We build driverless vehicles for warehouses and sell them to distribution centres, mostly through system integrators.
Customers want an autonomous reach truck that stores pallets in the racks they already have.

1. Rated load is 2,000 kg, centred 600 mm from the fork face, with 6,900 mm of lift. It should place that load at every height. Where it can't, the truck must enforce its own limits.
2. Pallets are 800 mm wide and 1,200 mm along the forks. Fork mounts follow ISO 2328 class 2A. At full reach the pallet must stand at least 150 mm ahead of the truck's legs.
3. It must turn at right angles into a rack from a 3,300 mm aisle, with 200 mm of clearance included.
4. It must pass 3,500 mm doorways with the forks down.
5. With the rated load it must travel at 1.8 m/s and lift at 0.28 m/s or more.
6. Floors are dry concrete with slopes up to 4%. It must hold there with any permitted load, at any reach.
7. It must take our customers' 48 V, 775 Ah batteries in DIN 43531 C trays (427 x 1,223 x 784 mm), exchanged from either side without a crane. One charge must last eight hours at 20 pallets an hour, each carried 50 m.
8. Mass with battery: 3,650 kg.
9. People walk nearby, so ISO 3691-4 applies. A driver must be able to take over on board, under a guard to ISO 6055. A raised load must come down by hand if power fails.
10. We plan 100 a year, at a works cost under €70,000 each and tooling under €80,000 in all.
11. We machine, weld, bend, paint and assemble in house. Regular suppliers offer castings, forgings, extrusions, gears, heat treatment, plastics, rubber, pressings, hydraulics and electronics.

The designer's answer:

**What the aisle and the pallet fix**

With the rear wheel steered to 90°, the truck turns about the middle of its load axle. I shape the stern as an arc about that point. Over the safety edge its radius is 1,680 mm. Contact flaps stand 71 mm ahead of the fork face, so the pallet's far corners swing at √(1,026² + 400²) = 1,101 mm. Adding 200 mm of clearance gives an aisle of 2,981 mm.

The legs stand 910 mm apart, so an 800 mm pallet lowers between them with 55 mm a side. The flaps also move the load's centre to 671 mm from the fork face, and I use that figure for every load case.

**Three mast sections under the door**

In this height a carriage loses about 750 mm of travel to overlap, and a mast section about 900 mm. A two-section mast for 6,900 mm would therefore stand (6,900 + 1,650) / 2 = 4,275 mm closed, which is too high for the door. Three sections give 2,400 mm of free lift and 4,500 mm of main lift, and close to 3,177 mm.

The sections are nested S355 channels, 140 x 50 x 16 mm. The load hangs 918 mm ahead of their middle, so the moment is 19.6 kN x 0.918 m = 18 kN m. Two rails of 112 cm³ each then see about 80 MPa.

Two side rams with 45 mm rods push the middle frame. Chains draw the inner frame up twice as far. A central ram with a 63 mm rod lifts the carriage in the same way. The two rod areas nearly match (3,181 and 3,117 mm²), so 30 l/min gives 0.31 to 0.32 m/s at the forks in both stages. The main lift needs (2 x 2,545 + 275) kg x 9.81 = 52.6 kN, and at 190 bar the side rams give 60.4 kN. Each main chain carries 12.5 kN against 67 kN at break.

**Reaching with the whole mast**

A scissor between mast and forks would leave the mast's weight at home. Folded, it would take some 300 mm of depth. That brings the aisle to about 3,265 mm and adds 2,000 kg x 0.3 m of tipping moment even in travel. I move the mast instead, on rollers inside the legs.

A stroke of 550 mm puts the pallet 222 mm ahead of the leg tips. The front rollers then carry more than 30 kN each, so they run on screwed strips of 450 HB steel that can be renewed.

The reach cylinder is a 45/32. Its rod side pulls 786 mm² x 15 MPa = 11.8 kN. If the mast is blocked at full reach, it pushes 28.6 kN at the 180 bar relief. Counted as bare rod over the full 1,275 mm between pins, it would buckle at 66 kN.

**Keeping the one driven wheel on the floor**

A single rear wheel drives, steers and brakes. Reached out, the load acts 976 mm ahead of the load axle and 1,290 kg of mast has moved 550 mm. The wheel's empty 2,560 kg falls to (2,560 x 1.4 – 1,290 x 0.55 – 2,000 x 0.976) / 1.4 = about 660 kg.

Eight steel slabs round the drive unit, 400 kg in all, are part of that. Without them only about 250 kg would remain. The load wheels need brakes too, for slopes, but these can't replace the slabs: a light rear wheel still couldn't steer or pull. The slabs cost mass, and I accept that.

**A motor that stands still above a wheel that turns**

If the traction motor turned with the wheel, three 35 mm² phase cables would flex at every turn. I fix it upright on the steering axis, and its pinion passes down through the slewing ring. A 91:23 spur stage and a 5:1 bevel stage give 19.8:1. Steering through 90° with the motor held rolls the wheel about 14 mm, which the controller must follow.

- **Drive:** a 4% slope with 2% rolling resistance needs 6,149 kg x 9.81 x 0.06 x 0.1775 m = 642 N m. The unit gives 600 rated and 1,300 peak, so how long it can climb before the motor overheats has to be worked out.
- **Steering:** turning the standing wheel takes about 0.6 x 25.1 kN x 0.155 m / 4 = 580 N m, against 700 peak.
- **Load wheels:** with the load reached out on the level, each carries about 27 kN on two 6310 ball bearings.

**Tilt and sideshift at the forks**

Two 63 mm cylinders push the tilt plate 200 mm below its pivots and give 18.7 kN m at 150 bar. The load needs 19.6 kN x 0.811 m = 15.9 kN m, and the forks and their frame add a little. The fork bars slide 50 mm each way on greased bronze blocks. That takes roughly 12 kN, and the cylinder pulls 23.7 kN.

**Battery above, hoses below**

The battery stands between mast and bulkhead on six rollers, over the reach carriage. It leaves on either side once its plug is pulled, its hand clamps are slack and that side's latch is off. The reach hoses roll in loops beneath it. On the mast, hoses and leads run over their own acetal pulleys beside the chain sheaves. Their pitch radius is 50 mm and the chain's is 48 mm, so on a shared wheel they would slide.

**People around and on board**

Two scanners watch the stern and one looks out under the mast. Contact edges run along both sides and round the stern. The navigation laser's head starts at 2,625 mm, above the aerial's tip at 2,555 mm, and is offset to look past one side of the mast. Seat, pedals and joystick serve the driver, and the roof slats leave gaps of 137 mm at most. A hexagon key through the floor plate opens a needle valve that lowers the forks past all solenoids.

**What a hundred a year will pay for**

Frames are cut from plate and welded, because moulds or dies for them would never pay back. One rolled channel serves both legs and mast. Some faces that need accuracy are machined after welding, among them the tilt plate's sliding edge and the mouths of the ram tubes.

The main tools go where shape demands them:

- two drawn side panels
- two vacuum-formed ABS covers, with 2.5 to 3° of draft on the motor cover's walls
- a rotationally moulded oil tank
- two sand-cast ductile iron gear cases, with 1.5° of draft

The vent grille and arm housing are sintered from nylon powder and need no tool. Motors, pump, valves, the reach, tilt and sideshift cylinders, wheels, forks, seat and all electronics but a lamp board are bought.

**Order of assembly and service**

The welded chassis takes its load wheels, reach cylinder and tank. The drive unit rises from below and the motors come from above. The reach carriage rolls in from the front, and the complete mast is lowered onto its trunnions. Battery, guard posts, panels, seat and covers follow, then the roof, cabinet and forks. For service, two screws and the fans' plugs free the motor cover, which lifts slightly and draws off to the rear.

**Check against the brief**

1. **Load and lift:** partly missed. It carries 2,000 kg to 6,900 mm reached in. Reached out, the limits are 2,000 kg to 1.8 m, 1,850 at 3 m, 1,650 at 4.5 m and 1,400 at the top. The controller enforces them. Do they suit the customers' racks? That is a question for the buyer.
2. **Pallet, fork mounts and reach:** met, with 222 mm ahead of the legs, or 222 – 37 = 185 mm once their noses have contact edges.
3. **Aisle:** met, 2,981 mm of 3,300.
4. **Doorway:** met, 3,177 mm of 3,500.
5. **Speeds:** met by calculation. At its rated 7,200 W / 32 N m = 225 rad/s the motor gives 225 / 19.8 x 0.1775 m = 2.0 m/s travelling stern first, against 1.8, and lifting gives 0.31 m/s against 0.28. Reached out, the truck creeps at 0.3 m/s; forks first it must creep too, as point 9 explains.
6. **Slope:** missed. With 2,000 kg reached out at 1.8 m and the forks downhill, I estimate 416 kg on the wheel. At a friction of 0.6 that holds 2.45 kN against a pull of 2.41 kN, which is next to no margin. Both load wheels must get spring-applied brakes that can hold the truck alone, with at least 2.41 kN x 0.1425 m / 2 = 172 N m each. Whether they fit inside the legs has to be worked out.
7. **Battery:** tray and exchange met, as the bed is drawn for the 427 x 1,223 x 784 mm tray and lets it roll out either way. The shift is to be tested: lifting every pallet to the top takes 160 x 172 kJ / 0.7 = 11 kWh of about 30 usable, and travel, steering and electronics come on top.
8. **Mass:** missed. Chassis and equipment (1,225 kg), slabs (400), battery (1,120), drive unit (111) and reach carriage with mast and forks (1,290) add up to about 4,150 kg, 14% over. Leaving out the slabs would still give 3,750 kg, and the rear wheel needs them. So I ask the buyer: can 4,150 kg stand, plus the added brakes and contact edges?
9. **Safety:** ISO 3691-4 is missed toward the front, and the rest of it is to be tested. The load wheels shade the front scanner, and the leg noses have no contact edge. Each nose must get a contact edge like the sides', 37 mm deep with its carrier, since a 100 mm scanner would overrun the 222 – 150 = 72 mm of reach to spare. The edge will narrow the front scanner's view a little more. How it is fixed clear of the way by which the reach rollers come in, and joined to the other edges' loop, has to be worked out. Forks first, the truck may then only creep, at a speed, still to be tested, that lets it stop within the edge's give. Guard gaps are met at 137 mm against 150; the guard's strength and the headroom under its cabinet are to be tested. The cabinet hangs only about 935 mm above the unloaded cushion, and must be moved if the seat index point has less than the standard's 903 mm over it. On-board driving and hand lowering are met: the driver has a seat, steering, pedals and joystick, and the needle valve needs no power.
10. **Volume and cost:** not costed. Plate weldments, the shared channel and the few tools serve this aim. Before release, works cost and tooling must be added up from suppliers' quotes, against €70,000 and €80,000.
11. **Making:** partly open. Machining, welding, bending, painting and assembly stay in house, but cut plate and rolled channel are on neither of the brief's lists, so I ask the buyer who supplies them.

Two more points have little margin and need testing. The welds at the drive webs' ends should last about 14,000 hours if every pallet weighs 2,000 kg. The empty truck's sideways stability in travel is estimated at 23.3% against a required 22.9%.

I haven't yet built the load wheels' brakes or the leg noses' contact edges into the model below. I won't release it without both, nor before the buyer has answered on the mass, the load limits and the suppliers.

design.py (build123d, millimetres) builds the pieces and their assembly, and ends with product, the parts list, where each made piece names the folder of its shop programs. Part 1 of 6:

FILE: design.py
"""Autonomous moving-mast reach truck: 2,000 kg at 600 mm, 6,900 mm of lift. The forks point to -x;"near" is the -y side."""
import functools
import math
from types import SimpleNamespace

from build123d import *


# ---------------------------------------------------------------- main sizes
HALF_WIDTH = 635
AXLE_X, WHEELBASE = 140, 1400
STEER_X = AXLE_X + WHEELBASE
LOAD_WHEEL_R, LOAD_WHEEL_W, LOAD_WHEEL_Y = 142.5, 105, 564
DRIVE_WHEEL_R, DRIVE_WHEEL_W = 177.5, 155
LEG_TIP, LEG_END, LEG_LOW, LEG_TOP, LEG_WALL, DECK_T, WHEEL_BAY = -14, 1492, 75, 235, 12, 10, 298
LEG_IN = HALF_WIDTH - LEG_WALL
REACH_RAIL_Y, REACH_RAIL_Z = 505, 155
BULKHEAD_X, BULKHEAD_T = 1192, 12
BAY_X = BULKHEAD_X + BULKHEAD_T  # front of the motor bay
FRAME_Y, FRAME_T = 603, 10
FRAME_IN = FRAME_Y - FRAME_T
SKIRT_Y, SKIRT_T, SKIRT_SEAM, SKIRT_TOP = 630, 10, 1554, 308
STERN_R, STERN_ARC_Y, CORNER_R, ENTRY_Y = 1630, 400, 90, 495  # the stern is an arc about the load axle's middle
BELLY_Z, BELLY_T = 100, 20
BELLY_TOP = BELLY_Z + BELLY_T
STEP_Z, FLOOR_Z, RISER_X, RISER_T = 400, 512, 1557, 30
DRIVE_PLATE_Z, DRIVE_PLATE_T = 490, 30
DRIVE_TOP = DRIVE_PLATE_Z + DRIVE_PLATE_T
PANEL_Y, PANEL_T, PANEL_RECESS, PANEL_LEAN = 625, 2, 8, 1.7
COVER_TOP, COVER_T, COVER_DRAFT, BULGE_R = 900, 3, 3, 226
CONSOLE_X, CONSOLE_Z, CONSOLE_SLOPE = 905, 1112, 6
BATTERY_X, BATTERY_Z, BATTERY_SIZE = 762, 302, (427, 1223, 784)
GUARD_TOP, POST_T, POST_TUBE_X, POST_TUBE = 2335, 12, 1622, (30, 60, 3)
POST_TOE, POST_LEG = (1295, 1120), (1512, 955)  # each post's foot runs on forward and downward behind the yellow panel

RAIL_W, RAIL_H, RAIL_WALL, RAIL_GAP = 140, 50, 16, 6
MAST_X = 632
MAST_FRONT, MAST_BACK = MAST_X - RAIL_W / 2, MAST_X + RAIL_W / 2
OUTER_Y = 395
MIDDLE_Y, INNER_Y, CARRIAGE_Y = (OUTER_Y - k * (RAIL_H + RAIL_GAP) for k in (1, 2, 3))
UPRIGHT_Y, UPRIGHT_T = REACH_RAIL_Y - RAIL_H - RAIL_GAP, 25
UPRIGHT_IN = UPRIGHT_Y - UPRIGHT_T
MAST_FOOT, OUTER_TOP, MIDDLE_TOP, INNER_TOP = 130, 3040, 3135, 3152
FORK_FACE, FORK_T, FORK_W, FORK_L, FORK_Y, FORK_LOWEST = 385, 40, 100, 1150, 300, 65

# The legs' length sets the reach, and the side rams' length the main stroke.
REACH_STROKE, MAIN_STROKE, FREE_LIFT, SHIFT, TILT_DOWN, TILT_UP, STEER_LOCK = 550, 2250, 2400, 50, 1, 4, 90
LIFT_NOW = 520
FORK_Z = FORK_LOWEST + LIFT_NOW
# Load chart for 4% of slope, with the mast's bend and a 1200 pallet against the flaps. Reached in: 2000 kg to the top. Reached out: 2000 kg to 1.8 m,
# 1850 at 3 m, 1650 at 4.5 m, 1400 at 6.9 m. The controller holds the truck to it by lift pressure, fork height and reach.
PAYLOAD_KG, LOAD_CENTRE = 2000, 600

S355, S235, DC01, C45, CRMO = "structural steel S355", "mild steel S235", "steel DC01", "steel C45", "alloy steel 42CrMo4"
GEAR_STEEL = "case-hardening steel 16MnCr5"
GREY, YELLOW, BLACK, LIGHT = "#3b3c3f paint", "#f9a90a paint", "#17181a paint", "#8d9091 paint"
ZINC, STEEL, ALU, PLASTIC, RUBBER = "zinc steel", "ground steel", "aluminium", "black plastic", "black rubber"
UP, DOWN, FRONT, REAR, NEAR, FAR = (0, 0, 1), (0, 0, -1), (-1, 0, 0), (1, 0, 0), (0, -1, 0), (0, 1, 0)
BOTH = (-1, 1)

PITCH = {3: 0.5, 4: 0.7, 5: 0.8, 6: 1, 8: 1.25, 10: 1.5, 12: 1.75, 16: 2}
CLEARANCE = {3: 3.4, 4: 4.5, 5: 5.5, 6: 6.6, 8: 9, 10: 11, 12: 13.5, 16: 17.5}
HEADS = {"ISO4762": {3: (5.5, 3), 4: (7, 4), 5: (8.5, 5), 6: (10, 6), 8: (13, 8), 10: (16, 10), 12: (18, 12), 16: (24, 16)},
         "ISO7380": {3: (5.7, 1.65), 4: (7.6, 2.2), 5: (9.5, 2.75), 6: (10.5, 3.3), 8: (14, 4.4), 10: (17.5, 5.5)},
         "ISO4017": {8: (13, 5.3), 10: (16, 6.4), 12: (18, 7.5), 16: (24, 10)},
         "ISO10642": {8: (17.92, 4.96), 12: (26.88, 7.44)}}
WASHERS = {4: ("7093", 4.3, 12, 1), 5: ("7093", 5.3, 15, 1), 6: ("7093", 6.4, 18, 1.6), 10: ("7089", 10.5, 20, 2)}  # ISO number, bore, outside, thickness
DOWEL_D, DOWEL_L, NUT_H = 8, 32, 10.8
CLINCH = {4: (5.4, 7.9, 2), 5: (6.4, 8.7, 2), 6: (8.7, 11, 4)}  # self-clinching nuts: shank, body, height


# ---------------------------------------------------------------- sketches and features
def outline(corners):
    """A face inside the corners (u, v) or (u, v, radius)."""
    spots, runs = [Vector(*c[:2]) for c in corners], []
    for k, corner in enumerate(corners):
        here, radius = spots[k], corner[2] if len(corner) > 2 else 0
        if not radius:
            runs.append((here,))
            continue
        a, b = (spots[k - 1] - here).normalized(), (spots[(k + 1) % len(spots)] - here).normalized()
        half = math.acos(a.dot(b)) / 2
        reach = radius / math.tan(half)
        runs.append((here + a * reach, here + (a + b).normalized() * (radius / math.sin(half) - radius), here + b * reach))
    edges = []
    for run, following in zip(runs, runs[1:] + runs[:1]):
        if len(run) == 3:
            edges.append(Edge.make_three_point_arc(*run))
        if (following[0] - run[-1]).length > 1e-6:
            edges.append(Edge.make_line(run[-1], following[0]))
    face = Face(Wire(edges))
    return face if face.normal_at().Z > 0 else -face


def rect(u0, u1, v0, v1, radius=0):
    return [(u0, v0, radius), (u1, v0, radius), (u1, v1, radius), (u0, v1, radius)]


def symmetric(half, about="v"):
    """The corners of one half, and their mirror image about the u or the v axis."""
    return [*half, *((-c[0], c[1], *c[2:]) if about == "v" else (c[0], -c[1], *c[2:]) for c in half[::-1])]


def polar(radius, degrees):
    return radius * math.cos(math.radians(degrees)), radius * math.sin(math.radians(degrees))


def strip(path, t):
    """The section of a bent sheet that lies to the left of the path; a corner's third number is its inside radius."""
    ways = [(Vector(*b[:2]) - Vector(*a[:2])).normalized() for a, b in zip(path, path[1:])]
    right, left = [], []
    for corner, a, b in zip(path, ways[:1] + ways, ways + ways[-1:]):
        off = Vector(-a.Y - b.Y, a.X + b.X) * (t / (1 + a.dot(b)))
        radii = (0, 0) if len(corner) < 3 else (corner[2] + t, corner[2])[::1 if a.cross(b).Z > 0 else -1]
        right.append((*corner[:2], radii[0]))
        left.append((corner[0] + off.X, corner[1] + off.Y, radii[1]))
    return right + left[::-1]


def prism(corners, w0, w1, plane=Plane.XY):
    """The outline, drawn on the plane and extruded from w0 to w1 along its normal."""
    return Solid.extrude(plane.offset(w0) * outline(corners), plane.z_dir * (w1 - w0))


def block(x0, x1, y0, y1, z0, z1, radius=0):
    return prism(rect(x0, x1, y0, y1, radius), z0, z1)


def rod(d, start, length, way=UP):
    return Solid.make_cylinder(d / 2, length, Plane(start, z_dir=way))


def ring(profile, at=(0, 0, 0), way=UP):
    """The half section (r, z), revolved."""
    return aim(at, way) * Solid.revolve(Plane.XZ * outline(profile), 360, Axis.Z)


def blend(sections, plane=Plane.XY, ruled=False):
    """A loft through the sections (height, corners)."""
    return Solid.make_loft([plane.offset(w) * outline(corners).outer_wire() for w, corners in sections], ruled)


def plate(t, corners, holes=(), windows=()):
    """One sketch, extruded by t: the outline, round holes (u, v, d) and windows."""
    with BuildPart() as part:
        with BuildSketch():
            add(outline(corners))
            for window in windows:
                add(outline(window), mode=Mode.SUBTRACT)
            for u, v, d in holes:
                with Locations((u, v)):
                    Circle(d / 2, mode=Mode.SUBTRACT)
        extrude(amount=t, dir=UP)
    return part.part


def turned(profile):
    """One half section (r, z), revolved about z."""
    with BuildPart() as part:
        with BuildSketch(Plane.XZ):
            add(outline(profile))
        revolve(axis=Axis.Z)
    return part.part


def sleeve(bore, d, length, edge=0):
    a, b = bore / 2, d / 2
    if not edge:
        return turned(rect(a, b, 0, length))
    return turned([(a + edge, 0), (b - edge, 0), (b, edge), (b, length - edge), (b - edge, length), (a + edge, length), (a, length - edge), (a, edge)])


def box_tube(w, h, wall, length):
    return plate(length, rect(-w / 2, w / 2, -h / 2, h / 2, 2 * wall), windows=[rect(wall - w / 2, w / 2 - wall, wall - h / 2, h / 2 - wall, wall)])


def channel(length, holes=()):
    """The rail section along z, its back on y = 0, with holes (x, z, d) in the web."""
    a, b = RAIL_W / 2, RAIL_W / 2 - RAIL_WALL
    with BuildPart() as part:
        with BuildSketch():
            add(outline(symmetric([(a, 0), (a, RAIL_H), (b, RAIL_H), (b, RAIL_WALL)])))
        extrude(amount=length, dir=UP)
        for x, z, d in holes:
            add(rod(d, (x, 0, z), RAIL_WALL, FAR), mode=Mode.SUBTRACT)
    return part.part


def unit(*solids, less=()):
    """The outside of a bought unit: its solids joined, less its openings."""
    with BuildPart() as part:
        add(list(solids))
        if less:
            add(list(less), mode=Mode.SUBTRACT)
    return part.part


def mirrored(shape):
    with BuildPart() as part:
        add(shape)
        mirror(about=Plane.XZ, mode=Mode.REPLACE)
    return part.part


# ---------------------------------------------------------------- places
def aim(at, way, x=None):
    """A piece's z along the way."""
    return Plane(at, x_dir=x or (FAR if abs(way[0]) == 1 else REAR if way[0] == 0 else None), z_dir=way).location


def side(y):
    """For a piece drawn in side view (x, z): it reaches from y toward the near side."""
    return Plane.XZ.offset(-y).location


def sides(y, t):
    """Two of them, with their outer faces at -y and y."""
    return [side(t - y), side(y)]


def across(x):
    """For a piece drawn in end view (y, z): it reaches from x toward the rear."""
    return Plane.YZ.offset(x).location


def level(z):
    return Pos(0, 0, z)


def levels(z, t):
    """A plate drawn in plan for the far side, and turned over for the near side."""
    return [Pos(0, 0, z + t) * Rot(180, 0, 0), level(z)]


def outward(x, y, z):
    return [aim((x, s * y, z), (0, s, 0)) for s in BOTH]


def stacked(places, *heights):
    return [at * Pos(0, 0, z) for at in places for z in heights]


def spot(at, x, y, z):
    return tuple((at * Pos(x, y, z)).position)


def heading(at, way=UP):
    return tuple(round(v, 9) for v in Vector(spot(at, *way)) - at.position)


STERN_ANGLE = math.asin(STERN_ARC_Y / STERN_R)


def stern_x(y, inset=0):
    """The stern in plan, inset from the skirt's face: the arc, then its tangents."""
    r = STERN_R - inset
    if abs(y) < r * math.sin(STERN_ANGLE):
        return AXLE_X + math.sqrt(r * r - y * y)
    return AXLE_X + r / math.cos(STERN_ANGLE) - abs(y) * math.tan(STERN_ANGLE)


def stern_slope(y, inset=0):
    return max(-STERN_ANGLE, min(STERN_ANGLE, math.asin(y / (STERN_R - inset))))


def stern(y0, y1, inset=0, t=0):
    """Three corners that follow the stern from y0 to y1; t takes a sheet's thickness off the radius."""
    a, b, r = stern_slope(y0, inset), stern_slope(y1, inset), STERN_R - inset
    x, y = polar(r / math.cos((b - a) / 2), math.degrees(a + b) / 2)
    return [(stern_x(y0, inset), y0), (AXLE_X + x, y, r - t), (stern_x(y1, inset), y1)]


def on_stern(y, z, inset=0):
    return aim((stern_x(y, inset), y, z), (*polar(1, math.degrees(stern_slope(y, inset))), 0), UP)


# ---------------------------------------------------------------- parts list and screw list
PIECES, SCREWS, DOWELS = {}, [], []


def listed(name, entry, places, body, joins):
    """Enters a piece in the parts list, with a place and a body for each copy. Its last feature is the holes of the screw list."""
    places = places if isinstance(places, list) else [places]

    def enter(draw):
        @functools.cache
        @functools.wraps(draw)
        def make():
            return with_screw_holes(name)

        make.piece = PIECES[name] = SimpleNamespace(name=name, entry=entry, places=places, joins=joins, blank=functools.cache(draw), make=make,
                                                    bodies=body if isinstance(body, list) else [body] * len(places))
        return make

    return enter


def made(name, material, finish, places, body="chassis", **joins):
    return listed(name, {"folder": name.lower().replace(" ", "_"), "material": material, "finish": finish}, places, body, joins)


def bought(name, sold_as, material, finish, grams, places, body="chassis", more=None, **joins):
    return listed(name, {"bought": sold_as, "material": material, "finish": finish, "grams": grams, **(more or {})}, places, body, joins)


def screws(name, kind, places, through, into, body="chassis", washer=False, grip=0):
    """A set of screws, class 10.9, all but the battery clamps fitted with thread lock: each place is the face under a head or its washer.
    They pass the pieces "through" and hold in the pieces "into": in a tapped hole, or in a clinch nut behind so much grip."""
    d, length = map(int, kind.split(" M")[1].split("x"))
    for k, at in enumerate(places):
        SCREWS.append(SimpleNamespace(set=name, kind=kind, d=d, length=length, through=through.split(", "), into=into.split(", "), seat=at, washer=washer, grip=grip,
                                      at=at * level(WASHERS[d][3]) if washer else at,
                                      body=body[k] if isinstance(body, list) else body, copy=f"Screw {kind}-{sum(s.kind == kind for s in SCREWS) + 1}"))


def dowels(places, pieces):
    """Dowel pins in reamed holes of these pieces: each place is one end of a pin, with z along it."""
    DOWELS.extend(SimpleNamespace(at=at, pieces=pieces.split(", ")) for at in places)


def heads(way, points):
    return [aim(point, way) for point in points]


def pattern(places, z, points, under=False):
    """Screw places at (x, y, z) in each of the places' own coordinates; under: the heads look down."""
    return [at * Pos(x, y, z) * Rot(180 * under, 0, 0) for at in (places if isinstance(places, list) else [places]) for x, y in points]


def circle(d, count, first=0):
    return [polar(d / 2, first + 360 * k / count) for k in range(count)]


def grid(x, y):
    return [(a * x, b * y) for a in BOTH for b in BOTH]


@functools.cache
def screw_holes(name):
    """The clearance holes and tapped holes that the screw list puts in a piece, in its own coordinates."""
    blank, found = PIECES[name].blank(), {}
    for screw in (s for s in SCREWS if name in s.through + s.into):
        for place in PIECES[name].places:
            seat = place.inverse() * screw.at
            head, way, pitch, tapped = seat.position, Vector(heading(seat, DOWN)), PITCH[screw.d], name in screw.into and not screw.grip
            plain = CLINCH[screw.d][0] if screw.grip and name in screw.into else CLEARANCE[screw.d]
            hits = sorted({round((p - head).dot(way), 4) for p, _ in blank.find_intersection_points(Axis(head, way))})
            for a, b in zip(hits, hits[1:]):
                if -0.5 < a < screw.length and blank.is_inside(head + way * ((a + b) / 2)):
                    blind = tapped and b > screw.length + 4 * pitch + screw.d / 2
                    key = tuple(round(v, 1) + 0 for v in head + way * (a if blind else (a + b) / 2))
                    found.setdefault(key, SimpleNamespace(
                        at=head + way * a, along=way, d=screw.d if tapped else plain, pitch=pitch * tapped, blind=blind,
                        depth=math.ceil(screw.length - a + 2 * pitch) if blind else b - a,
                        sink=HEADS["ISO10642"][screw.d][0] if "ISO10642" in screw.kind and a < 0.5 else 0))
    return list(found.values())


@functools.cache
def dowel_holes(name):
    """The reamed holes that the dowel list puts in a piece, in its own coordinates."""
    blank, found = PIECES[name].blank(), []
    for dowel in (pin for pin in DOWELS if name in pin.pieces):
        seat = PIECES[name].places[0].inverse() * dowel.at
        start, way = seat.position, Vector(heading(seat))
        hits = sorted({round((p - start).dot(way), 4) for p, _ in blank.find_intersection_points(Axis(start, way))})
        a, b = next((a, b) for a, b in zip(hits[::2], hits[1::2]) if b > 0)
        low, high = max(a, -3), min(b, DOWEL_L + 3)
        found.append(SimpleNamespace(at=start + way * (a if a == low else b), along=way if a == low else -way, d=DOWEL_D, pitch=0, sink=0, ream=True,
                                     blind=(low, high) != (a, b), depth=high - low))
    return found


def with_screw_holes(name):
    cutters = []
    for hole in screw_holes(name) + dowel_holes(name):
        r, core, end = hole.d / 2, round(hole.d - hole.pitch + 0.01, 1) / 2, hole.depth + 2 * hole.pitch
        mouth = [(0, -1), (hole.sink / 2 + 1, -1), (r, hole.sink / 2 - r)] if hole.sink else [(0, -0.5), (r, -0.5)]
        bottom = [(r, hole.depth), (core, hole.depth), (core, end), (0, end + 0.6 * core)] if hole.blind else [(r, hole.depth + 0.5), (0, hole.depth + 0.5)]
        cutters.append(ring(mouth + bottom, hole.at, tuple(hole.along)))
    with BuildPart() as part:
        add(PIECES[name].blank())
        if cutters:
            add(cutters, mode=Mode.SUBTRACT)
    return part.part


@functools.cache
def make_screw(kind):
    standard, size = kind.split(" M")
    d, length = map(int, size.split("x"))
    across_head, high = HEADS[standard][d]
    r, sunk = across_head / 2, standard == "ISO10642"
    with BuildPart() as part:
        add(rod(d, (0, 0, 0), length, DOWN))
        if standard == "ISO4017":
            add(prism(circle(across_head / math.cos(math.pi / 6), 6), 0, high))
        else:
            crown = {"ISO4762": [(r, high), (0, high)], "ISO7380": [(r, high / 4), (0.55 * r, high), (0, high)], "ISO10642": [(d / 2, -high), (0, -high)]}
            add(ring([(0, 0), (r, 0), *crown[standard]]))
            top = 0 if sunk else high
            add(prism(circle(0.75 * d, 6), top - 0.55 * high, top), mode=Mode.SUBTRACT)
    return part.part


def bearing(name, sold_as, sizes, grams, places, inner_body, outer_body, shaft=None, housing=None):
    """A rolling bearing as its two rings; shaft and housing are what each ring is pressed to."""
    bore, d, width = sizes
    race, land = (bore + d) / 4, (d - bore) / 12
    for which, body, seat, r, s in (("inner", inner_body, shaft, bore / 2, -1), ("outer", outer_body, housing, d / 2, 1)):
        profile = [(r, 0), (race + s * land, 0), (race + s * land, 1), (race + s * 0.02, 1), (race + s * 0.02, width - 1),
                   (race + s * land, width - 1), (race + s * land, width), (r, width)]
        bought(f"{name} {which} ring", f"{sold_as}, {bore} x {d} x {width}", "bearing steel 100Cr6", STEEL, grams / 2, places, body,
               **({"press": seat} if seat else {}))(functools.partial(turned, profile))


def circlip(groove, d, t):
    """A DIN 471 ring with its two eyes."""
    return unit(ring(rect(groove / 2, d / 2, 0, t)), block(groove / 2 + 0.5, 0.53 * d, -d / 8, d / 8, 0, t, 1), less=[block(0, d, -d / 32, d / 32, 0, t)])


# ---------------------------------------------------------------- chassis: one weldment of laser-cut plate
AXLE_D, AXLE_PLATE_T, AXLE_PLATE_BORE = 50, 10, 50.2
TRACK_T, TRACK_W, TRACK_SCREW_X = 10, 33, (15, 660, 1165)
TRACK_Y = REACH_RAIL_Y - RAIL_H + TRACK_W / 2
REACH_CYLINDER_Y, REACH_CYLINDER_Z = -290, 170
SWING_R = 222  # room in which the drive unit steers
WEB_Y, WEB_T, WEB_END = (-135, 205), 25, 1440  # the webs and their welds end clear of the slewing ring
STEER_CENTRES, STEER_BEARING_ANGLE = 180, 45
STEER_MOTOR_X, STEER_MOTOR_Y = STEER_X + polar(STEER_CENTRES, STEER_BEARING_ANGLE)[0], polar(STEER_CENTRES, STEER_BEARING_ANGLE)[1]
SLEW, SLEW_PILOT, SLEW_RELIEF, MOTOR_SPIGOT, STEER_SPIGOT = (160, 295, 35), (295.2, 8), (245, 10), 150, 60
PUMP_X, PUMP_Y, PUMP_DECK_X, PUMP_RISER_T, MOUNTS = 1535, 352, 1420, 20, grid(85, 85)
WRENCH_WAYS = [(PUMP_X + x, PUMP_Y + y, 26) for x, y in MOUNTS]  # up to the screws of the pump's mounts
WELL_Y = -232  # inner edge of step and foot-well
BELLY_WAY = (1452, -246, 25)  # for the leads of scanner and safety edges
STEP_EDGE = [(1725, -173), (1690, -182), (1645, -205), (1600, -224)]  # the step closes on the motor cover, so that no finger gets at the steered unit
BODY_TOP = [(1470, 1270, 3000), (1160, 1253, 3000), (901, 1218, 8)]  # the body's upper line, from the rear forward


@made("Bulkhead", S355, GREY, across(BULKHEAD_X))
def make_bulkhead():
    edge = symmetric([(LEG_IN, LEG_LOW), (LEG_IN, LEG_TOP), (FRAME_IN, LEG_TOP), (FRAME_IN, CONSOLE_Z)])
    ways = [rect(REACH_CYLINDER_Y - 45, REACH_CYLINDER_Y + 45, 130, 245, 15), rect(-420, -350, 130, 245, 8), rect(330, 420, 1000, 1040, 12)]
    return plate(BULKHEAD_T, edge, holes=[(-205, 180, 16)], windows=ways)  # ways for cylinder, hoses, wire and air


@made("Belly plate", S355, GREY, level(BELLY_Z), weld="Bulkhead")
def make_belly_plate():
    y, end = SKIRT_Y - SKIRT_T, stern_x(STERN_ARC_Y, SKIRT_T)
    half = [(BAY_X, y), (stern_x(y, SKIRT_T), y, CORNER_R - SKIRT_T), (end, STERN_ARC_Y), (end + 25, SWING_R, 10), (STEER_X - SWING_R, SWING_R, SWING_R - 1)]
    return plate(BELLY_T, symmetric(half, "u"), holes=[BELLY_WAY, *WRENCH_WAYS])


@made("Keel plate", S355, GREY, level(LEG_LOW), weld="Bulkhead, Belly plate")
def make_keel_plate():
    y = SKIRT_Y - SKIRT_T - 8  # the stern's thick bottom and sides balance the load
    half = [(BAY_X, y), (1590, y, 40), (1660, 500, 10), (1575, 500, 20), (1575, 335, 20), (1425, 335, 20), (1425, SWING_R, 10), (STEER_X - SWING_R - 8, 130, 100)]
    return plate(BELLY_Z - LEG_LOW, symmetric(half, "u"), holes=[(PUMP_X + MOUNTS[1][0], PUMP_Y + MOUNTS[1][1], 30)])


@made("Drive web", S355, GREY, [side(y) for y in WEB_Y], weld="Bulkhead, Belly plate")
def make_drive_web():
    corners = [(BAY_X, BELLY_TOP), (1350, BELLY_TOP), (1350, 440, 20), (1400, 440, 40), (WEB_END, 468), (WEB_END, DRIVE_PLATE_Z), (BAY_X, DRIVE_PLATE_Z)]
    return plate(WEB_T, corners, windows=[rect(1230, 1310, 250, 400, 30)])


@made("Drive plate", S355, GREY, Pos(STEER_X, 0, DRIVE_PLATE_Z), weld="Bulkhead, Drive web")
def make_drive_plate():
    front = BAY_X - STEER_X
    with BuildPart() as part:
        with BuildSketch():
            add(outline([(front, WEB_Y[0] - WEB_T), (195, WEB_Y[0] - WEB_T, 150), (195, WEB_Y[1], 70), (front, WEB_Y[1])]))
            Circle(MOTOR_SPIGOT / 2, mode=Mode.SUBTRACT)
            with Locations((STEER_MOTOR_X - STEER_X, STEER_MOTOR_Y)):
                Circle(STEER_SPIGOT / 2, mode=Mode.SUBTRACT)
            with Locations((-270, 20)):
                SlotOverall(200, 60, rotation=90, mode=Mode.SUBTRACT)  # cable way
            with Locations((-200, -110), (-200, 155), (170, -20), (40, 180)):
                Circle(CLEARANCE[10] / 2, mode=Mode.SUBTRACT)  # for the mill's clamping screws
        extrude(amount=DRIVE_PLATE_T, dir=UP)
        add(rod(SLEW_PILOT[0], (0, 0, 0), SLEW_PILOT[1]), mode=Mode.SUBTRACT)
        add(rod(SLEW_RELIEF[0], (0, 0, 0), SLEW_RELIEF[1]), mode=Mode.SUBTRACT)
    return part.part


@made("Side frame", S355, GREY, sides(FRAME_Y, FRAME_T), weld="Bulkhead, Belly plate")
def make_side_frame():
    rear = POST_TUBE_X - 7
    return plate(FRAME_T, [(BAY_X, BELLY_TOP), (rear, BELLY_TOP), (rear, 1362, 10), (1502, 1362, 10), (1490, 1268), (1160, 1253), (CONSOLE_X, 1224),
                           (CONSOLE_X, CONSOLE_Z), (BULKHEAD_X, CONSOLE_Z), (BULKHEAD_X, LEG_TOP), (BAY_X, LEG_TOP)])


@made("Side doubler", S355, GREY, sides(FRAME_Y + FRAME_T, FRAME_T), weld="Side frame")
def make_side_doubler():
    corners = [(BAY_X, BELLY_TOP), (1580, BELLY_TOP), (1580, 440, 5), (1515, 440, 20), (1515, 500, 20), (1580, 500, 5), (1580, POST_LEG[1] - 15, 10),
               (POST_LEG[0] - 15, POST_LEG[1] - 15, 20), (POST_LEG[0] - 15, POST_TOE[1] - 15, 30), (BAY_X, POST_TOE[1] - 15, 10)]
    return plate(FRAME_T, corners)


@made("Riser", S355, GREY, across(RISER_X), weld="Belly plate, Side frame")
def make_riser():
    return plate(RISER_T, rect(-FRAME_IN, WELL_Y, BELLY_TOP, FLOOR_Z))


@made("Step plate", S355, GREY, level(STEP_Z - 8), weld="Riser, Side frame")
def make_step_plate():
    x = RISER_X + RISER_T
    return plate(8, [(x, -FRAME_IN), (1640, -FRAME_IN), *stern(-ENTRY_Y + 5, -151, SKIRT_T), *STEP_EDGE, (x, STEP_EDGE[-1][1] - 2)])


@made("Pump riser", S355, GREY, across(PUMP_DECK_X - PUMP_RISER_T), weld="Belly plate, Side frame, Drive plate")
def make_pump_riser():
    corners = [(260, BELLY_TOP), (FRAME_IN, BELLY_TOP), (FRAME_IN, STEP_Z), (474, STEP_Z, 8), (420, DRIVE_TOP, 20), (WEB_Y[1], DRIVE_TOP), (WEB_Y[1], 450), (260, 390, 40)]
    return plate(PUMP_RISER_T, corners, windows=[rect(310, 440, 150, 360, 30)])  # it also carries the drive plate's far edge


@made("Pump deck", S355, GREY, level(STEP_Z - 8), weld="Pump riser, Side frame")
def make_pump_deck():
    return plate(8, [(PUMP_DECK_X, -WELL_Y), *stern(-WELL_Y, ENTRY_Y - 5, SKIRT_T), (1640, FRAME_IN), (PUMP_DECK_X, FRAME_IN)], holes=[(PUMP_X, PUMP_Y, 180)])


# 400 kg of slabs round the drive unit keep its wheel, which drives, steers and brakes, on the floor when the load is reached out
SLAB_T, SLABS, WELL_WEIGHT_T, SIDE_WEIGHT_T, PUMP_ROOM = 90, 3, 80, 100, (1596, 405)
SLAB_PLACES = [level(BELLY_TOP + k * SLAB_T) for k in range(SLABS)]


def slab_rear(s):
    """A slab's corners along the skirt, from the drive unit's room out to the side frame."""
    return [(stern_x(y, SKIRT_T + 8), s * y, radius) for y, radius in ((-WELL_Y, 10), (STERN_ARC_Y, 0), (FRAME_IN, 50))]


@made("Step weight", S235, GREY, SLAB_PLACES, weld="Riser")
def make_step_weight():
    x = RISER_X + RISER_T
    return plate(SLAB_T, [(x, WELL_Y, 10), *slab_rear(-1), (x, -FRAME_IN, 20)])


@made("Pump weight", S235, GREY, SLAB_PLACES)
def make_pump_weight():
    x, y = PUMP_ROOM
    return plate(SLAB_T, [(PUMP_DECK_X, y, 10), (x, y, 25), (x, -WELL_Y, 10), *slab_rear(1), (PUMP_DECK_X, FRAME_IN, 20)], holes=WRENCH_WAYS[1:])


@made("Well weight", S235, GREY, across(RISER_X - WELL_WEIGHT_T), weld="Riser")
def make_well_weight():
    clevis, top = (REACH_CYLINDER_Y - 45, REACH_CYLINDER_Z + 45), FLOOR_Z - 12  # it passes over the reach cylinder's clevis, and round the horn
    return plate(WELL_WEIGHT_T, [(-FRAME_IN, BELLY_TOP, 20), (clevis[0], BELLY_TOP), (*clevis, 15), (WELL_Y - 10, clevis[1]), (WELL_Y - 10, top), (-425, top), (-425, 398, 20),
                                 (-535, 398, 20), (-535, 440), (-FRAME_IN, 440)])


@made("Side weight", S235, GREY, side(FRAME_IN))
def make_side_weight():
    arch = [(1510, STEP_Z), (1510, 505, 30), (1580, 505, 30), (1580, STEP_Z)]  # round the panel's lowest screw
    return plate(SIDE_WEIGHT_T, [(1395, STEP_Z), *arch, (1632, STEP_Z), (1632, 955, 20), (1395, 955, 20)])


screws("pump weights", "ISO10642 M12x40", [at * aim((PUMP_DECK_X - PUMP_RISER_T, y, SLAB_T / 2), FRONT) for at in SLAB_PLACES for y in (485, 545)], "Pump riser", "Pump weight")
screws("side weight", "ISO10642 M12x40", heads(FAR, [(x, FRAME_Y + FRAME_T, z) for x in (1440, 1545) for z in (600, 880)]), "Side doubler, Side frame", "Side weight")


def reach_rail(s):
    return channel(BULKHEAD_X - LEG_TIP, [(s * (LOAD_WHEEL_R - REACH_RAIL_Z), AXLE_X - LEG_TIP, AXLE_D)])


@made("Reach rail near", S355, GREY, aim((LEG_TIP, -REACH_RAIL_Y, REACH_RAIL_Z), REAR, DOWN), weld="Bulkhead")
def make_reach_rail_near():
    return reach_rail(-1)


@made("Reach rail far", S355, GREY, aim((LEG_TIP, REACH_RAIL_Y, REACH_RAIL_Z), REAR, UP), weld="Bulkhead")
def make_reach_rail_far():
    return reach_rail(1)


@made("Reach track", "wear steel 450 HB", "oiled steel", [Pos(0, s * TRACK_Y, REACH_RAIL_Z - RAIL_W / 2 + RAIL_WALL) for s in BOTH])
def make_reach_track():
    return plate(TRACK_T, rect(LEG_TIP + 2, BULKHEAD_X - 10, -TRACK_W / 2, TRACK_W / 2, 3))  # it takes the front roller's 31 kN and can be renewed


def leg_deck(holes=()):
    inner = REACH_RAIL_Y - RAIL_H
    return plate(DECK_T, [(LEG_TIP, inner), (BULKHEAD_X, inner), (BULKHEAD_X, LEG_IN), (WHEEL_BAY, LEG_IN), (WHEEL_BAY, REACH_RAIL_Y), (LEG_TIP, REACH_RAIL_Y)], holes=holes)


@made("Leg deck", S355, GREY, levels(LEG_TOP - DECK_T, DECK_T), weld="Reach rail near, Reach rail far, Bulkhead")
def make_leg_deck():
    return leg_deck()


@made("Leg sole", S355, GREY, levels(LEG_LOW, DECK_T), weld="Reach rail near, Reach rail far, Bulkhead")
def make_leg_sole():
    return leg_deck([(x, TRACK_Y, 18) for x in TRACK_SCREW_X])  # room for the heads of the track's screws


@made("Leg nose", S355, GREY, [Pos(0, s * LOAD_WHEEL_Y, 0) * across(x) for x in (LEG_TIP, WHEEL_BAY - 8) for s in BOTH], weld="Reach rail near, Reach rail far")
def make_leg_nose():
    return plate(8, rect(REACH_RAIL_Y - LOAD_WHEEL_Y, LEG_IN - LOAD_WHEEL_Y, LEG_LOW, LEG_TOP))


def leg_side():
    corners = [(LEG_TIP, LEG_TOP), (LEG_TIP, LEG_LOW), (10, LEG_LOW), (AXLE_X, 15, 200), (270, LEG_LOW), (LEG_END, LEG_LOW), (LEG_END, LEG_TOP)]
    return plate(LEG_WALL, corners, holes=[(AXLE_X + s * 26, 116, 24) for s in BOTH])


@made("Leg side near", S355, GREY, side(-LEG_IN), weld="Leg deck, Leg nose")
def make_leg_side_near():
    return leg_side()


@made("Leg side far", S355, GREY, side(HALF_WIDTH), weld="Leg deck, Leg nose")
def make_leg_side_far():
    return leg_side()


@made("Skirt side", S355, GREY, sides(SKIRT_Y, SKIRT_T), weld="Leg side near, Leg side far")
def make_skirt_side():
    return plate(SKIRT_T, [(BULKHEAD_X, LEG_TOP), (LEG_END, LEG_TOP), (LEG_END, LEG_LOW), (SKIRT_SEAM, LEG_LOW), (SKIRT_SEAM, 342), (1390, 431, 40), (BULKHEAD_X, 431)])


def skirt_corner():
    path = [(SKIRT_SEAM, -SKIRT_Y), (stern_x(SKIRT_Y), -SKIRT_Y, CORNER_R - SKIRT_T), (stern_x(STERN_ARC_Y), -STERN_ARC_Y)]
    with BuildPart() as part:
        add(prism(strip(path, SKIRT_T), LEG_LOW, 342))
        add(prism([(SKIRT_SEAM, 342), (1592, SKIRT_TOP), (1800, SKIRT_TOP), (1800, 350), (SKIRT_SEAM, 350)], 0, 700, Plane.XZ), mode=Mode.SUBTRACT)
    return part.part


@made("Skirt corner near", S355, GREY, Location(), weld="Skirt side, Belly plate")
def make_skirt_corner_near():
    return skirt_corner()


@made("Skirt corner far", S355, GREY, Location(), weld="Skirt side, Belly plate")
def make_skirt_corner_far():
    return mirrored(skirt_corner())


@made("Seam strap", S235, GREY, sides(SKIRT_Y - SKIRT_T, 6), weld="Skirt corner near, Skirt corner far")
def make_seam_strap():
    return plate(6, rect(SKIRT_SEAM - 34, SKIRT_SEAM + 34, 135, 312, 4))  # it lines the rolled corner up with the side


@made("Stern band", S355, GREY, level(SKIRT_TOP), weld="Skirt corner near, Skirt corner far, Step plate, Pump deck")
def make_stern_band():
    return plate(STEP_Z - SKIRT_TOP, strip(stern(-ENTRY_Y + 4, ENTRY_Y - 4, 0, SKIRT_T), SKIRT_T))


# The battery stands on a roller bed above the reach carriage, and rolls out to either side once the latch there is off.
BEARER, BEARER_H, BED_STRIP_T, BED_T, BED_HALF = 50, 25, 10, 25, 592
BEARER_Z = LEG_TOP + BED_STRIP_T
BED_Z, BED_END = BEARER_Z + BEARER_H, BATTERY_X + BATTERY_SIZE[0]
BED_REAR, BED_BAR = BED_END - 5, 36
BED_ROLLER_D, BED_ROLLER_L, BED_SPINDLE_D, BED_ROLLER_PITCH = 30, BED_REAR - BATTERY_X - 2 * BED_BAR, 17, 228
BED_ROLLERS = [aim((BATTERY_X + BED_BAR, (k - 2.5) * BED_ROLLER_PITCH, BATTERY_Z - BED_ROLLER_D / 2), REAR) for k in range(6)]
BED_ROLLER_BODIES = [f"battery roller {k + 1}" for k in range(len(BED_ROLLERS))]
BED_ROLLER = "battery bed roller 30 x 350 on needle bearings, 8 kN, spindle tapped M8"


@made("Bed strip", S355, GREY, levels(LEG_TOP, BED_STRIP_T), weld="Leg deck")
def make_bed_strip():
    return plate(BED_STRIP_T, rect(590, BED_END, 535, 615, 5))


@made("Bed bearer", S355, GREY, [aim((BATTERY_X, s * (FRAME_IN - BEARER / 2), BEARER_Z + BEARER_H / 2), REAR, (0, s, 0)) for s in BOTH], weld="Bed strip")
def make_bed_bearer():
    return plate(BATTERY_SIZE[0], rect(-BEARER / 2, BEARER / 2, -BEARER_H / 2, BEARER_H / 2))


@made("Battery bed", S355, GREY, level(BED_Z))
def make_battery_bed():
    a, b, rung = BATTERY_X + BED_BAR, BED_REAR - BED_BAR, 2 * BED_ROLLER_PITCH
    half = [(BATTERY_X, BED_HALF, 5), (a, BED_HALF), (a, rung + 25, 8), (b, rung + 25, 8), (b, BED_HALF), (BED_REAR, BED_HALF, 5)]
    return plate(BED_T, symmetric(half, "u"), windows=[rect(a, b, y, y + rung - 50, 8) for y in (25 - rung, 25)])


@bought("Bed roller spindle", BED_ROLLER, "steel", ZINC, 600, BED_ROLLERS)
def make_bed_roller_spindle():
    r, end = BED_SPINDLE_D / 2, BED_ROLLER_L
    return turned([(0, 0), (11, 0), (11, 5), (r, 5), (r, end - 5), (11, end - 5), (11, end), (0, end)])


@bought("Bed roller", BED_ROLLER, "steel", "blackened steel", 1250, stacked(BED_ROLLERS, 5.1), BED_ROLLER_BODIES)
def make_bed_roller():
    return sleeve(BED_SPINDLE_D + 0.06, BED_ROLLER_D, BED_ROLLER_L - 10.2, 1)


@made("Battery stop", S235, GREY, [Pos(0, s * 520, BATTERY_Z) * across(BED_END) for s in BOTH], weld="Bulkhead")
def make_battery_stop():
    return plate(BULKHEAD_X - BED_END, rect(-25, 25, 20, 700, 5))  # it keeps the tray off the screws' tips in the bulkhead


@made("Lock bracket", S355, GREY, sides(FRAME_IN + 20, 20))
def make_lock_bracket():
    return plate(20, [(652, BEARER_Z), (904, BEARER_Z), (904, 286), (732, 286, 10), (732, 374, 6), (688, 374, 10), (652, 296, 20)])


LATCH_T, CLAMP_SCREW_L = 10, 80
BATTERY_CLAMPS = [aim((BATTERY_X - CLAMP_SCREW_L, s * (FRAME_IN + 10), 430), FRONT) for s in BOTH]  # they press the tray against its stops


@made("Battery latch", S355, LIGHT, sides(FRAME_IN + 20 + LATCH_T, LATCH_T))
def make_battery_latch():
    return plate(LATCH_T, [(698, 312, 5), (732, 312, 5), (732, 356, 6), (808, 356, 6), (808, 425, 6), (756, 450, 6), (702, 446, 6), (698, 374)])


@made("Latch post", S355, LIGHT, sides(FRAME_IN + 20, 20), weld="Battery latch")
def make_latch_post():
    return plate(20, rect(706, 728, 376, 444, 4))


@bought("Star knob", "star knob 50, press-on cap for an M10 hexagon head", "PA6", PLASTIC, 20, BATTERY_CLAMPS)
def make_star_knob():
    lobes = [(*polar(30 - 13 * (k % 2), 30 * k), 5) for k in range(12)]
    across_head, high = HEADS["ISO4017"][10]
    return unit(prism(lobes, 0, 16), less=[prism(circle((across_head - 0.06) / math.cos(math.pi / 6), 6), 0, high)])


screws("skirt seams", "ISO7380 M6x16", [at for z in (157, 299) for at in outward(SKIRT_SEAM - 16, SKIRT_Y, z)], "Skirt side", "Seam strap")
screws("lock brackets", "ISO4762 M10x35", [at for x in (810, 880) for at in outward(x, FRAME_IN + 20, BEARER_Z + BEARER_H / 2)], "Lock bracket", "Bed bearer")
screws("battery bed", "ISO10642 M8x40", heads(UP, [(x, s * (FRAME_IN - BEARER + 12), BED_Z + BED_T) for x in (BATTERY_X + BED_BAR / 2, BED_REAR - BED_BAR / 2) for s in BOTH]), "Battery bed", "Bed bearer")
screws("bed rollers", "ISO7380 M8x50", pattern(BED_ROLLERS, -BED_BAR, [(0, 0)], True) + pattern(BED_ROLLERS, BED_ROLLER_L + BED_BAR, [(0, 0)]), "Battery bed", "Bed roller spindle")

screws("reach tracks", "ISO4762 M8x25", heads(DOWN, [(x, s * TRACK_Y, LEG_LOW + DECK_T) for x in TRACK_SCREW_X for s in BOTH]), "Reach rail near, Reach rail far", "Reach track")
screws("battery latches", "ISO7380 M10x25", [at for z in (327, 357) for at in outward(715, FRAME_IN + 20 + LATCH_T, z)], "Battery latch", "Lock bracket")
screws("battery clamps", f"ISO4017 M10x{CLAMP_SCREW_L}", BATTERY_CLAMPS, "", "Latch post")

# ---------------------------------------------------------------- load wheels
LOAD_WHEELS = ["near load wheel", "far load wheel"]
LOAD_BEARING, WHEEL_SPACER, WHEEL_SLEEVE, WHEEL_SHIM = (AXLE_D, 110, 27), 7, 38, 2
AXLES = outward(AXLE_X, REACH_RAIL_Y, LOAD_WHEEL_R)
LOAD_BEARING_AT = (WHEEL_SPACER, WHEEL_SPACER + LOAD_BEARING[2] + WHEEL_SLEEVE)
LOAD_WHEEL = "load wheel 285 x 105, polyurethane on iron"


@bought("Load wheel hub", LOAD_WHEEL, "cast iron", BLACK, 15000, stacked(AXLES, WHEEL_SPACER), LOAD_WHEELS)
def make_load_wheel_hub():
    seat, deep = LOAD_BEARING[1] / 2 - SEAT_GRIP, LOAD_BEARING[2]
    return turned([(seat, 0), (72, 0), (76, 25), (98, 25), (102, 0), (117, 0), (117, 104), (102, 104), (98, 75), (76, 75), (72, 2 * deep + WHEEL_SLEEVE), (seat, 2 * deep + WHEEL_SLEEVE),
                   (seat, deep + WHEEL_SLEEVE), (50, deep + WHEEL_SLEEVE), (50, deep), (seat, deep)])


@bought("Load tyre", LOAD_WHEEL, "polyurethane", "#6f4540 plastic", 2600, outward(AXLE_X, LOAD_WHEEL_Y, LOAD_WHEEL_R), LOAD_WHEELS)
def make_load_tyre():
    w = LOAD_WHEEL_W / 2
    return turned([(117, -w), (LOAD_WHEEL_R, 2 - w, 6), (LOAD_WHEEL_R, w - 2, 6), (117, w)])


bearing("Load bearing", "sealed ball bearing 6310", LOAD_BEARING, 1080, stacked(AXLES, *LOAD_BEARING_AT), "chassis", [w for w in LOAD_WHEELS for _ in BOTH], housing="Load wheel hub")


@made("Wheel sleeve", S355, ZINC, stacked(AXLES, WHEEL_SPACER + LOAD_BEARING[2]))
def make_wheel_sleeve():
    return sleeve(AXLE_D + 0.5, 62, WHEEL_SLEEVE, 0.5)


@made("Wheel spacer", S355, ZINC, stacked(AXLES, 0, LOAD_BEARING_AT[1] + LOAD_BEARING[2]))
def make_wheel_spacer():
    return sleeve(AXLE_D + 0.5, 62, WHEEL_SPACER, 0.5)


@bought("Wheel shim", "shim rings DIN 988 50 x 62, about 2 in all, chosen to suit the welded leg", "steel", STEEL, 16, stacked(AXLES, LOAD_BEARING_AT[1] + LOAD_BEARING[2] + WHEEL_SPACER))
def make_wheel_shim():
    return sleeve(AXLE_D + 0.2, 62, WHEEL_SHIM - 0.2)  # the pack leaves 0.2 of end play


@made("Axle plate", S355, GREY, outward(AXLE_X, LEG_IN - AXLE_PLATE_T, LOAD_WHEEL_R))
def make_axle_plate():
    return plate(AXLE_PLATE_T, rect(-75, 75, -42, 42, 15), holes=[(0, 0, AXLE_PLATE_BORE)])


@made("Load axle", CRMO, "blackened steel", stacked(AXLES, 1 - RAIL_WALL))
def make_load_axle():
    r, length = AXLE_D / 2 - 0.01, LEG_IN - REACH_RAIL_Y + RAIL_WALL - 1
    return turned([(0, 0), (r - 1, 0), (r, 1), (r, length - 1), (r - 1, length), (0, length)])


LEG_FACES = outward(AXLE_X, HALF_WIDTH, LOAD_WHEEL_R)
# The plates' holes in the leg sides are drilled after welding, in a jig that is centred in the rail's bore.
screws("axle plates", "ISO10642 M8x25", pattern(LEG_FACES, 0, grid(59, 26)), "Leg side near, Leg side far", "Axle plate")
screws("load axles", "ISO7380 M10x25", LEG_FACES, "Leg side near, Leg side far", "Load axle")

# ---------------------------------------------------------------- stern door, bumpers and scanners
DOOR_T, CARRIER_T, BUMPER_END = 6, 5, 1598
EDGE_SECTION = [(0, 24), (32, 24, 6), (32, 52, 8), (5, 60), (5, 76), (0, 76)]  # out from the carrier, and above the floor


@made("Stern door", S355, GREY, Location())
def make_stern_door():
    with BuildPart() as part:
        add(prism(strip(stern(-ENTRY_Y, ENTRY_Y, -DOOR_T, DOOR_T), DOOR_T), 140, SKIRT_TOP - 3))
        fillet(part.edges().group_by(Axis.Z)[0].sort_by(SortBy.LENGTH)[:2], 70)
    return part.part


@made("Stern carrier", S235, GREY, level(150), weld="Stern door")
def make_stern_carrier():
    return plate(62, strip(stern(-430, 430, -DOOR_T - CARRIER_T, CARRIER_T), CARRIER_T))


@bought("Stern safety edge", "safety contact edge, curved, 840 long, two channels", "rubber EPDM", "#77787a plastic", 1300, Pos(AXLE_X, 0, 128))
def make_stern_safety_edge():
    r = STERN_R + DOOR_T + CARRIER_T
    section = Rot(0, 0, -14) * (Plane.XZ * outline([(r + c[0] * 1.2, *c[1:]) for c in EDGE_SECTION]))
    return unit(Solid.revolve(section, 28, Axis.Z))


@made("Bumper carrier", S235, GREY, sides(HALF_WIDTH + CARRIER_T, CARRIER_T))
def make_bumper_carrier():
    return plate(CARRIER_T, rect(LEG_TIP + 4, BUMPER_END, 30, 119, 3))


@made("Bumper shim", S235, GREY, outward(1535, SKIRT_Y, 101))
def make_bumper_shim():
    return plate(HALF_WIDTH - SKIRT_Y, rect(-43, 18, -16, 16, 3))


@bought("Side safety edge", "safety contact edge, 1608 long, two channels", "rubber EPDM", "#8a8b8d plastic", 2300,
        [aim((x, s * (HALF_WIDTH + CARRIER_T), 0), (s, 0, 0), (0, s, 0)) for s, x in ((-1, BUMPER_END), (1, LEG_TIP + 4))])
def make_side_safety_edge():
    return plate(BUMPER_END - LEG_TIP - 4, EDGE_SECTION)


SCANNERS = [Pos(1665, -300, BELLY_Z), Pos(1665, 300, BELLY_Z), Pos(640, 120, BELLY_Z)]


@bought("Safety scanner", "safety laser scanner, 275 degrees, 24 V 4 W", "aluminium", PLASTIC, 670, SCANNERS, ["chassis", "chassis", "reach carriage"])
def make_safety_scanner():
    return unit(block(-50, 50, -50, 50, -36, 0, 18), ring([(0, -36), (44, -36), (36, -64), (40, -64), (40, -70, 3), (0, -70)]))


screws("stern door", "ISO7380 M10x16", [on_stern(s * 455, z, -DOOR_T) for s in BOTH for z in (232, 280)], "Stern door", "Skirt corner near, Skirt corner far")
screws("stern edge", "ISO7380 M6x16", [on_stern(y, 197, -DOOR_T - CARRIER_T - 6) for y in (-380, -127, 127, 380)], "Stern safety edge", "Stern carrier, Stern door")
screws("bumper carriers", "ISO7380 M10x16", [at for x in (50, 545, 1040) for at in outward(x, HALF_WIDTH + CARRIER_T, 101)], "Bumper carrier", "Leg side near, Leg side far")
screws("bumper carriers", "ISO7380 M10x16", outward(1535, HALF_WIDTH + CARRIER_T, 101), "Bumper carrier, Bumper shim", "Skirt side")
screws("side edges", "ISO7380 M5x10", [at for k in range(6) for at in outward(20 + 312 * k, HALF_WIDTH + CARRIER_T + 5, 66)], "Side safety edge", "Bumper carrier")
screws("stern scanners", "ISO4762 M5x45", pattern(SCANNERS[:2], -36, [(-37, 37), (37, -37)], True), "Safety scanner", "Belly plate")


# ---------------------------------------------------------------- yellow panels
PANEL_EDGE = [(901, 1109, 8), (1155, 1109, 10), (1192, 1078, 10), (1192, 435), (1391, 435, 40), (1615, 312, 60), (1750, 312), (1750, 1270), *BODY_TOP]
PANEL_SHOULDER = [(-640, 1290), (-640, 1271), (-615, 1271), (-545, 1240, 120), (-480, 1185), (-480, 1290)]  # in end view
RECESS_RIM = [(1100, 1112), (1520, 1112, 130), (1500, 740, 1200), (1385, 380), (1100, 380)]
RECESS_FLOOR = [(1100, 1085), (1492, 1085, 105), (1473, 745, 1175), (1357, 380), (1100, 380)]
PANEL_BOSSES = [(960, 1170), (1250, 1180), (1550, 1125), (1545, 470)]


def panel_form(inset, spare=0):
    """The near panel's outside, or with an inset its inside, as a solid; spare carries it on past the trim line."""
    y, lean = PANEL_Y - inset, math.tan(math.radians(PANEL_LEAN))
    back, end = SKIRT_Y - y, ENTRY_Y - 20 - spare
    plan = [(880 - spare, -y), (stern_x(y, back), -y, CORNER_R - back), (stern_x(y, back) + (y - end) * math.tan(STERN_ANGLE), -end), (880 - spare, -end)]
    with BuildPart() as part:
        add(Solid.extrude(Pos(spare * lean, 0, 300 - spare) * outline(plan), Vector(-lean, 0, 1) * (990 + 2 * spare)))
        add(blend([(y + 1, RECESS_RIM), (y - PANEL_RECESS, RECESS_FLOOR)], Plane.XZ, ruled=True), mode=Mode.SUBTRACT)
    return part.part


@functools.cache
def side_panel():
    with BuildPart() as part:
        add(panel_form(0))
        add(panel_form(PANEL_T, 10), mode=Mode.SUBTRACT)
        add(prism(PANEL_EDGE, ENTRY_Y, 700, Plane.XZ), mode=Mode.INTERSECT)
        add(prism(PANEL_SHOULDER, 1540, 1750, Plane.YZ), mode=Mode.SUBTRACT)
    return part.part


@made("Side panel near", DC01, YELLOW, Location())
def make_side_panel_near():
    return side_panel()


@made("Side panel far", DC01, YELLOW, Location())
def make_side_panel_far():
    return mirrored(side_panel())


@made("Panel boss", S235, YELLOW, [at for x, z in PANEL_BOSSES for at in outward(x, FRAME_Y, z)], weld="Side panel near, Side panel far")
def make_panel_boss():
    length = PANEL_Y - PANEL_T - FRAME_Y
    return turned([(0, 0), (8.5, 0), (9, 0.5), (9, length), (0, length)])


@made("Side capping", "ABS", "#55575a plastic", sides(FRAME_Y + 20, 20))
def make_side_capping():
    return plate(20, [(903, 1196, 3), (1160, 1228, 3000), (1486, 1238, 3), (1486, 1282, 3), (1160, 1267, 3000), (903, 1232, 6)])


screws("side panels", "ISO4762 M8x25", [at * Rot(180, 0, 0) for x, z in PANEL_BOSSES for at in outward(x, FRAME_IN, z)], "Side frame", "Panel boss")
screws("cappings", "ISO7380 M6x25", [at * Rot(180, 0, 0) for x, z in ((1010, 1217), (1240, 1243), (1380, 1248)) for at in outward(x, FRAME_IN, z)], "Side frame", "Side capping")

# ---------------------------------------------------------------- motor cover
COVER_Y, COVER_FOOT, COVER_EDGE_R = (-178, 488), STEP_Z + 2, 45
VENT_Y, VENT_Z, VENT_D = 155, 730, 24
# The cover is open toward the front round the seat's foot and the looms: with two screws out it lifts a little and draws off to the rear.
SEAT_NOTCH, LOOM_NOTCH, COVER_LIFT = rect(BAY_X - 30, 1618, -23, 443, 20), [(x, 455, 748) for x in (1310, 1245)], 45
FAN_SIZE, FAN_T, FAN_HOLE, FAN_SCREWS, FAN_X, FAN_Z = 120, 38, 114, grid(52.5, 52.5), (1365, 1505), 760
COVER_LEAN = math.tan(math.radians(COVER_DRAFT))
# A crease runs up beside the grille and on to the far corner. The field under it stands proud, for a sunk one would lock on the tool
FIELD_Z, FIELD_DRAFT, FIELD_RAMP, FIELD_EDGE = (430, 812), 2.5, 13, (226, 22)  # its edge leaves the foot at this y, and leans by this angle
FIELD_LEAN = math.tan(math.radians(FIELD_DRAFT))
VENT_INSET = (FIELD_Z[0] - COVER_FOOT) * COVER_LEAN + (VENT_Z - FIELD_Z[0]) * FIELD_LEAN
VENT = on_stern(VENT_Y, VENT_Z, VENT_INSET) * Rot(0, FIELD_DRAFT, 0)  # x up the wall, z out of it
FANS = [aim((x, COVER_Y[0] + (FAN_Z - COVER_FOOT) * COVER_LEAN, FAN_Z), (0, *polar(1, 180 - COVER_DRAFT))) for x in FAN_X]  # z out of the near wall
FAN_WALL = COVER_T * math.cos(math.radians(COVER_DRAFT))
VENT_HOLES = [(30, -35), (30, 0), (30, 35), (-2, -17), (-2, 17), (-36, 0)]


def cover_form(inset, spare=0):
    """The cover's outside, or with an inset its inside, as a solid: a drafted hood, the grille's field, and a bulge round the steering gear."""
    def plan(z, proud=0, inside=0):
        draft = inset + (z - COVER_FOOT) * COVER_LEAN
        flank = draft + inside
        with BuildSketch() as sketch:
            with Locations((AXLE_X, 0)):
                add(Rot(0, 0, 180) * Face(Wire.make_circle(STERN_R - draft + proud)))
            add(outline(rect(BAY_X - 130 + flank, 1800, COVER_Y[0] + flank, COVER_Y[1] - flank)), mode=Mode.INTERSECT)
            fillet(sketch.vertices(), 85 - draft)
        return Pos(0, 0, z) * sketch.face().outer_wire()

    (low, high), (y, lean) = FIELD_Z, FIELD_EDGE
    with BuildPart() as field:
        add(Solid.make_loft([*(plan(z, (z - low) * (COVER_LEAN - FIELD_LEAN), 2) for z in (low - 20, high - inset / 5)), plan(high - inset / 5 + FIELD_RAMP, -1, 2)], True))
        split(bisect_by=Plane(on_stern(y, low, (low - COVER_FOOT) * COVER_LEAN) * Rot(0, COVER_DRAFT, 0) * Rot(0, 0, lean) * Rot(160, 0, 0)).offset(inset))
    foot, r = COVER_FOOT - spare, BULGE_R - inset
    with BuildPart() as part:
        add(Solid.make_loft([plan(foot), plan(COVER_TOP - inset)], True))
        fillet(part.edges().group_by(Axis.Z)[-1], COVER_EDGE_R - inset)
        add(field.part)
        bulge = [(0, foot), (r + 0.08 * spare, foot), (r - 8.5, 510 - inset / 2, 60 - inset), (120, 580 - 1.2 * inset), (0, 580 - 1.2 * inset)]
        add(Pos(STEER_X, 0, 0) * Rot(0, 0, 90) * ring(bulge))
    return part.part


@made("Motor cover", "ABS", "#55575a plastic", Location())
def make_motor_cover():
    with BuildPart() as part:
        add(cover_form(0))
        add(cover_form(COVER_T, 10), mode=Mode.SUBTRACT)
        split(bisect_by=Plane.YZ.offset(BAY_X + 2))
        add(prism(SEAT_NOTCH, COVER_TOP - 30, COVER_TOP + 1), mode=Mode.SUBTRACT)
        add([rod(FAN_HOLE, at, 30, FAR) for at in LOOM_NOTCH], mode=Mode.SUBTRACT)
        add([at * rod(FAN_HOLE, (0, 0, -8), 12) for at in FANS], mode=Mode.SUBTRACT)
        for x, y in VENT_HOLES:
            add(VENT * rod(VENT_D, (x, y, -8), 12), mode=Mode.SUBTRACT)
    return part.part


@made("Vent grille", "PA12", "#2c2d30 plastic", VENT, glue="Motor cover")
def make_vent_grille():
    with BuildPart() as part:
        add(prism([(56, -84, 8), (56, 84, 8), (-112, 0, 8)], -3, 4))
        for x in range(-58, 44, 18):
            half = (x + 112) / 2 - 14
            add(block(x, x + 10, -half, half, -3, 4, 4), mode=Mode.SUBTRACT)
        radius = STERN_R - VENT_INSET
        add(rod(2 * radius, (-150, 0, 0.05 - radius), 300, REAR), mode=Mode.SUBTRACT)
    return part.part


# Two fans blow air from the foot-well over inverters and motors; it leaves by the grille, the looms' notch and the open floor.
@bought("Bay fan", "axial fan 120 x 120 x 38, 24 V 10 W, 185 m3/h, with plug and M4 inserts", "PBT-GF30", PLASTIC, 300, stacked(FANS, -FAN_WALL - FAN_T))
def make_bay_fan():
    half = FAN_SIZE / 2
    frame = plate(FAN_T, rect(-half, half, -half, half, 6), holes=[(0, 0, FAN_HOLE)])
    blades = [Rot(0, 0, 360 * k / 7) * level(20) * Rot(40, 0, 0) * block(15, 53, -14, 14, -1, 1) for k in range(7)]
    return unit(frame, rod(46, (0, 0, 0), FAN_T - 4), *(Rot(0, 0, a) * block(-half, half, -3, 3, 0, 4) for a in (45, 135)), *blades)


@bought("Fan guard", "finger guard for a 120 mm fan", "steel", BLACK, 45, FANS)
def make_fan_guard():
    rings = [ring(rect(r, r + 2, 0, 2)) for r in range(9, 58, 8)]
    return unit(*rings, *(Rot(0, 0, a) * block(-72, 72, -1.5, 1.5, 0, 2) for a in (45, 135)), *(rod(12, (x, y, 0), 2) for x, y in FAN_SCREWS))


screws("fans", "ISO7380 M4x16", pattern(FANS, 2, FAN_SCREWS), "Fan guard, Motor cover", "Bay fan")
screws("motor cover", "ISO7380 M6x12", heads(UP, [(x, -88, COVER_TOP) for x in (1290, 1590)]), "Motor cover", "Seat bracket", washer=True)

# ---------------------------------------------------------------- console
CONSOLE = Pos(CONSOLE_X, 0, 1224) * Rot(0, -CONSOLE_SLOPE, 0)  # the deck's underside, from its front edge
CONSOLE_T, CONSOLE_L, HUMP_H, CONSOLE_WAY = 3, 300, 66, 20
DESK = CONSOLE * Pos(0, 0, 2 * CONSOLE_T)
DISPLAY, JOYSTICK, ARM_PAD = DESK * Pos(170, -295, HUMP_H), DESK * Pos(205, -140, HUMP_H), DESK * Pos(215, 240, 0)
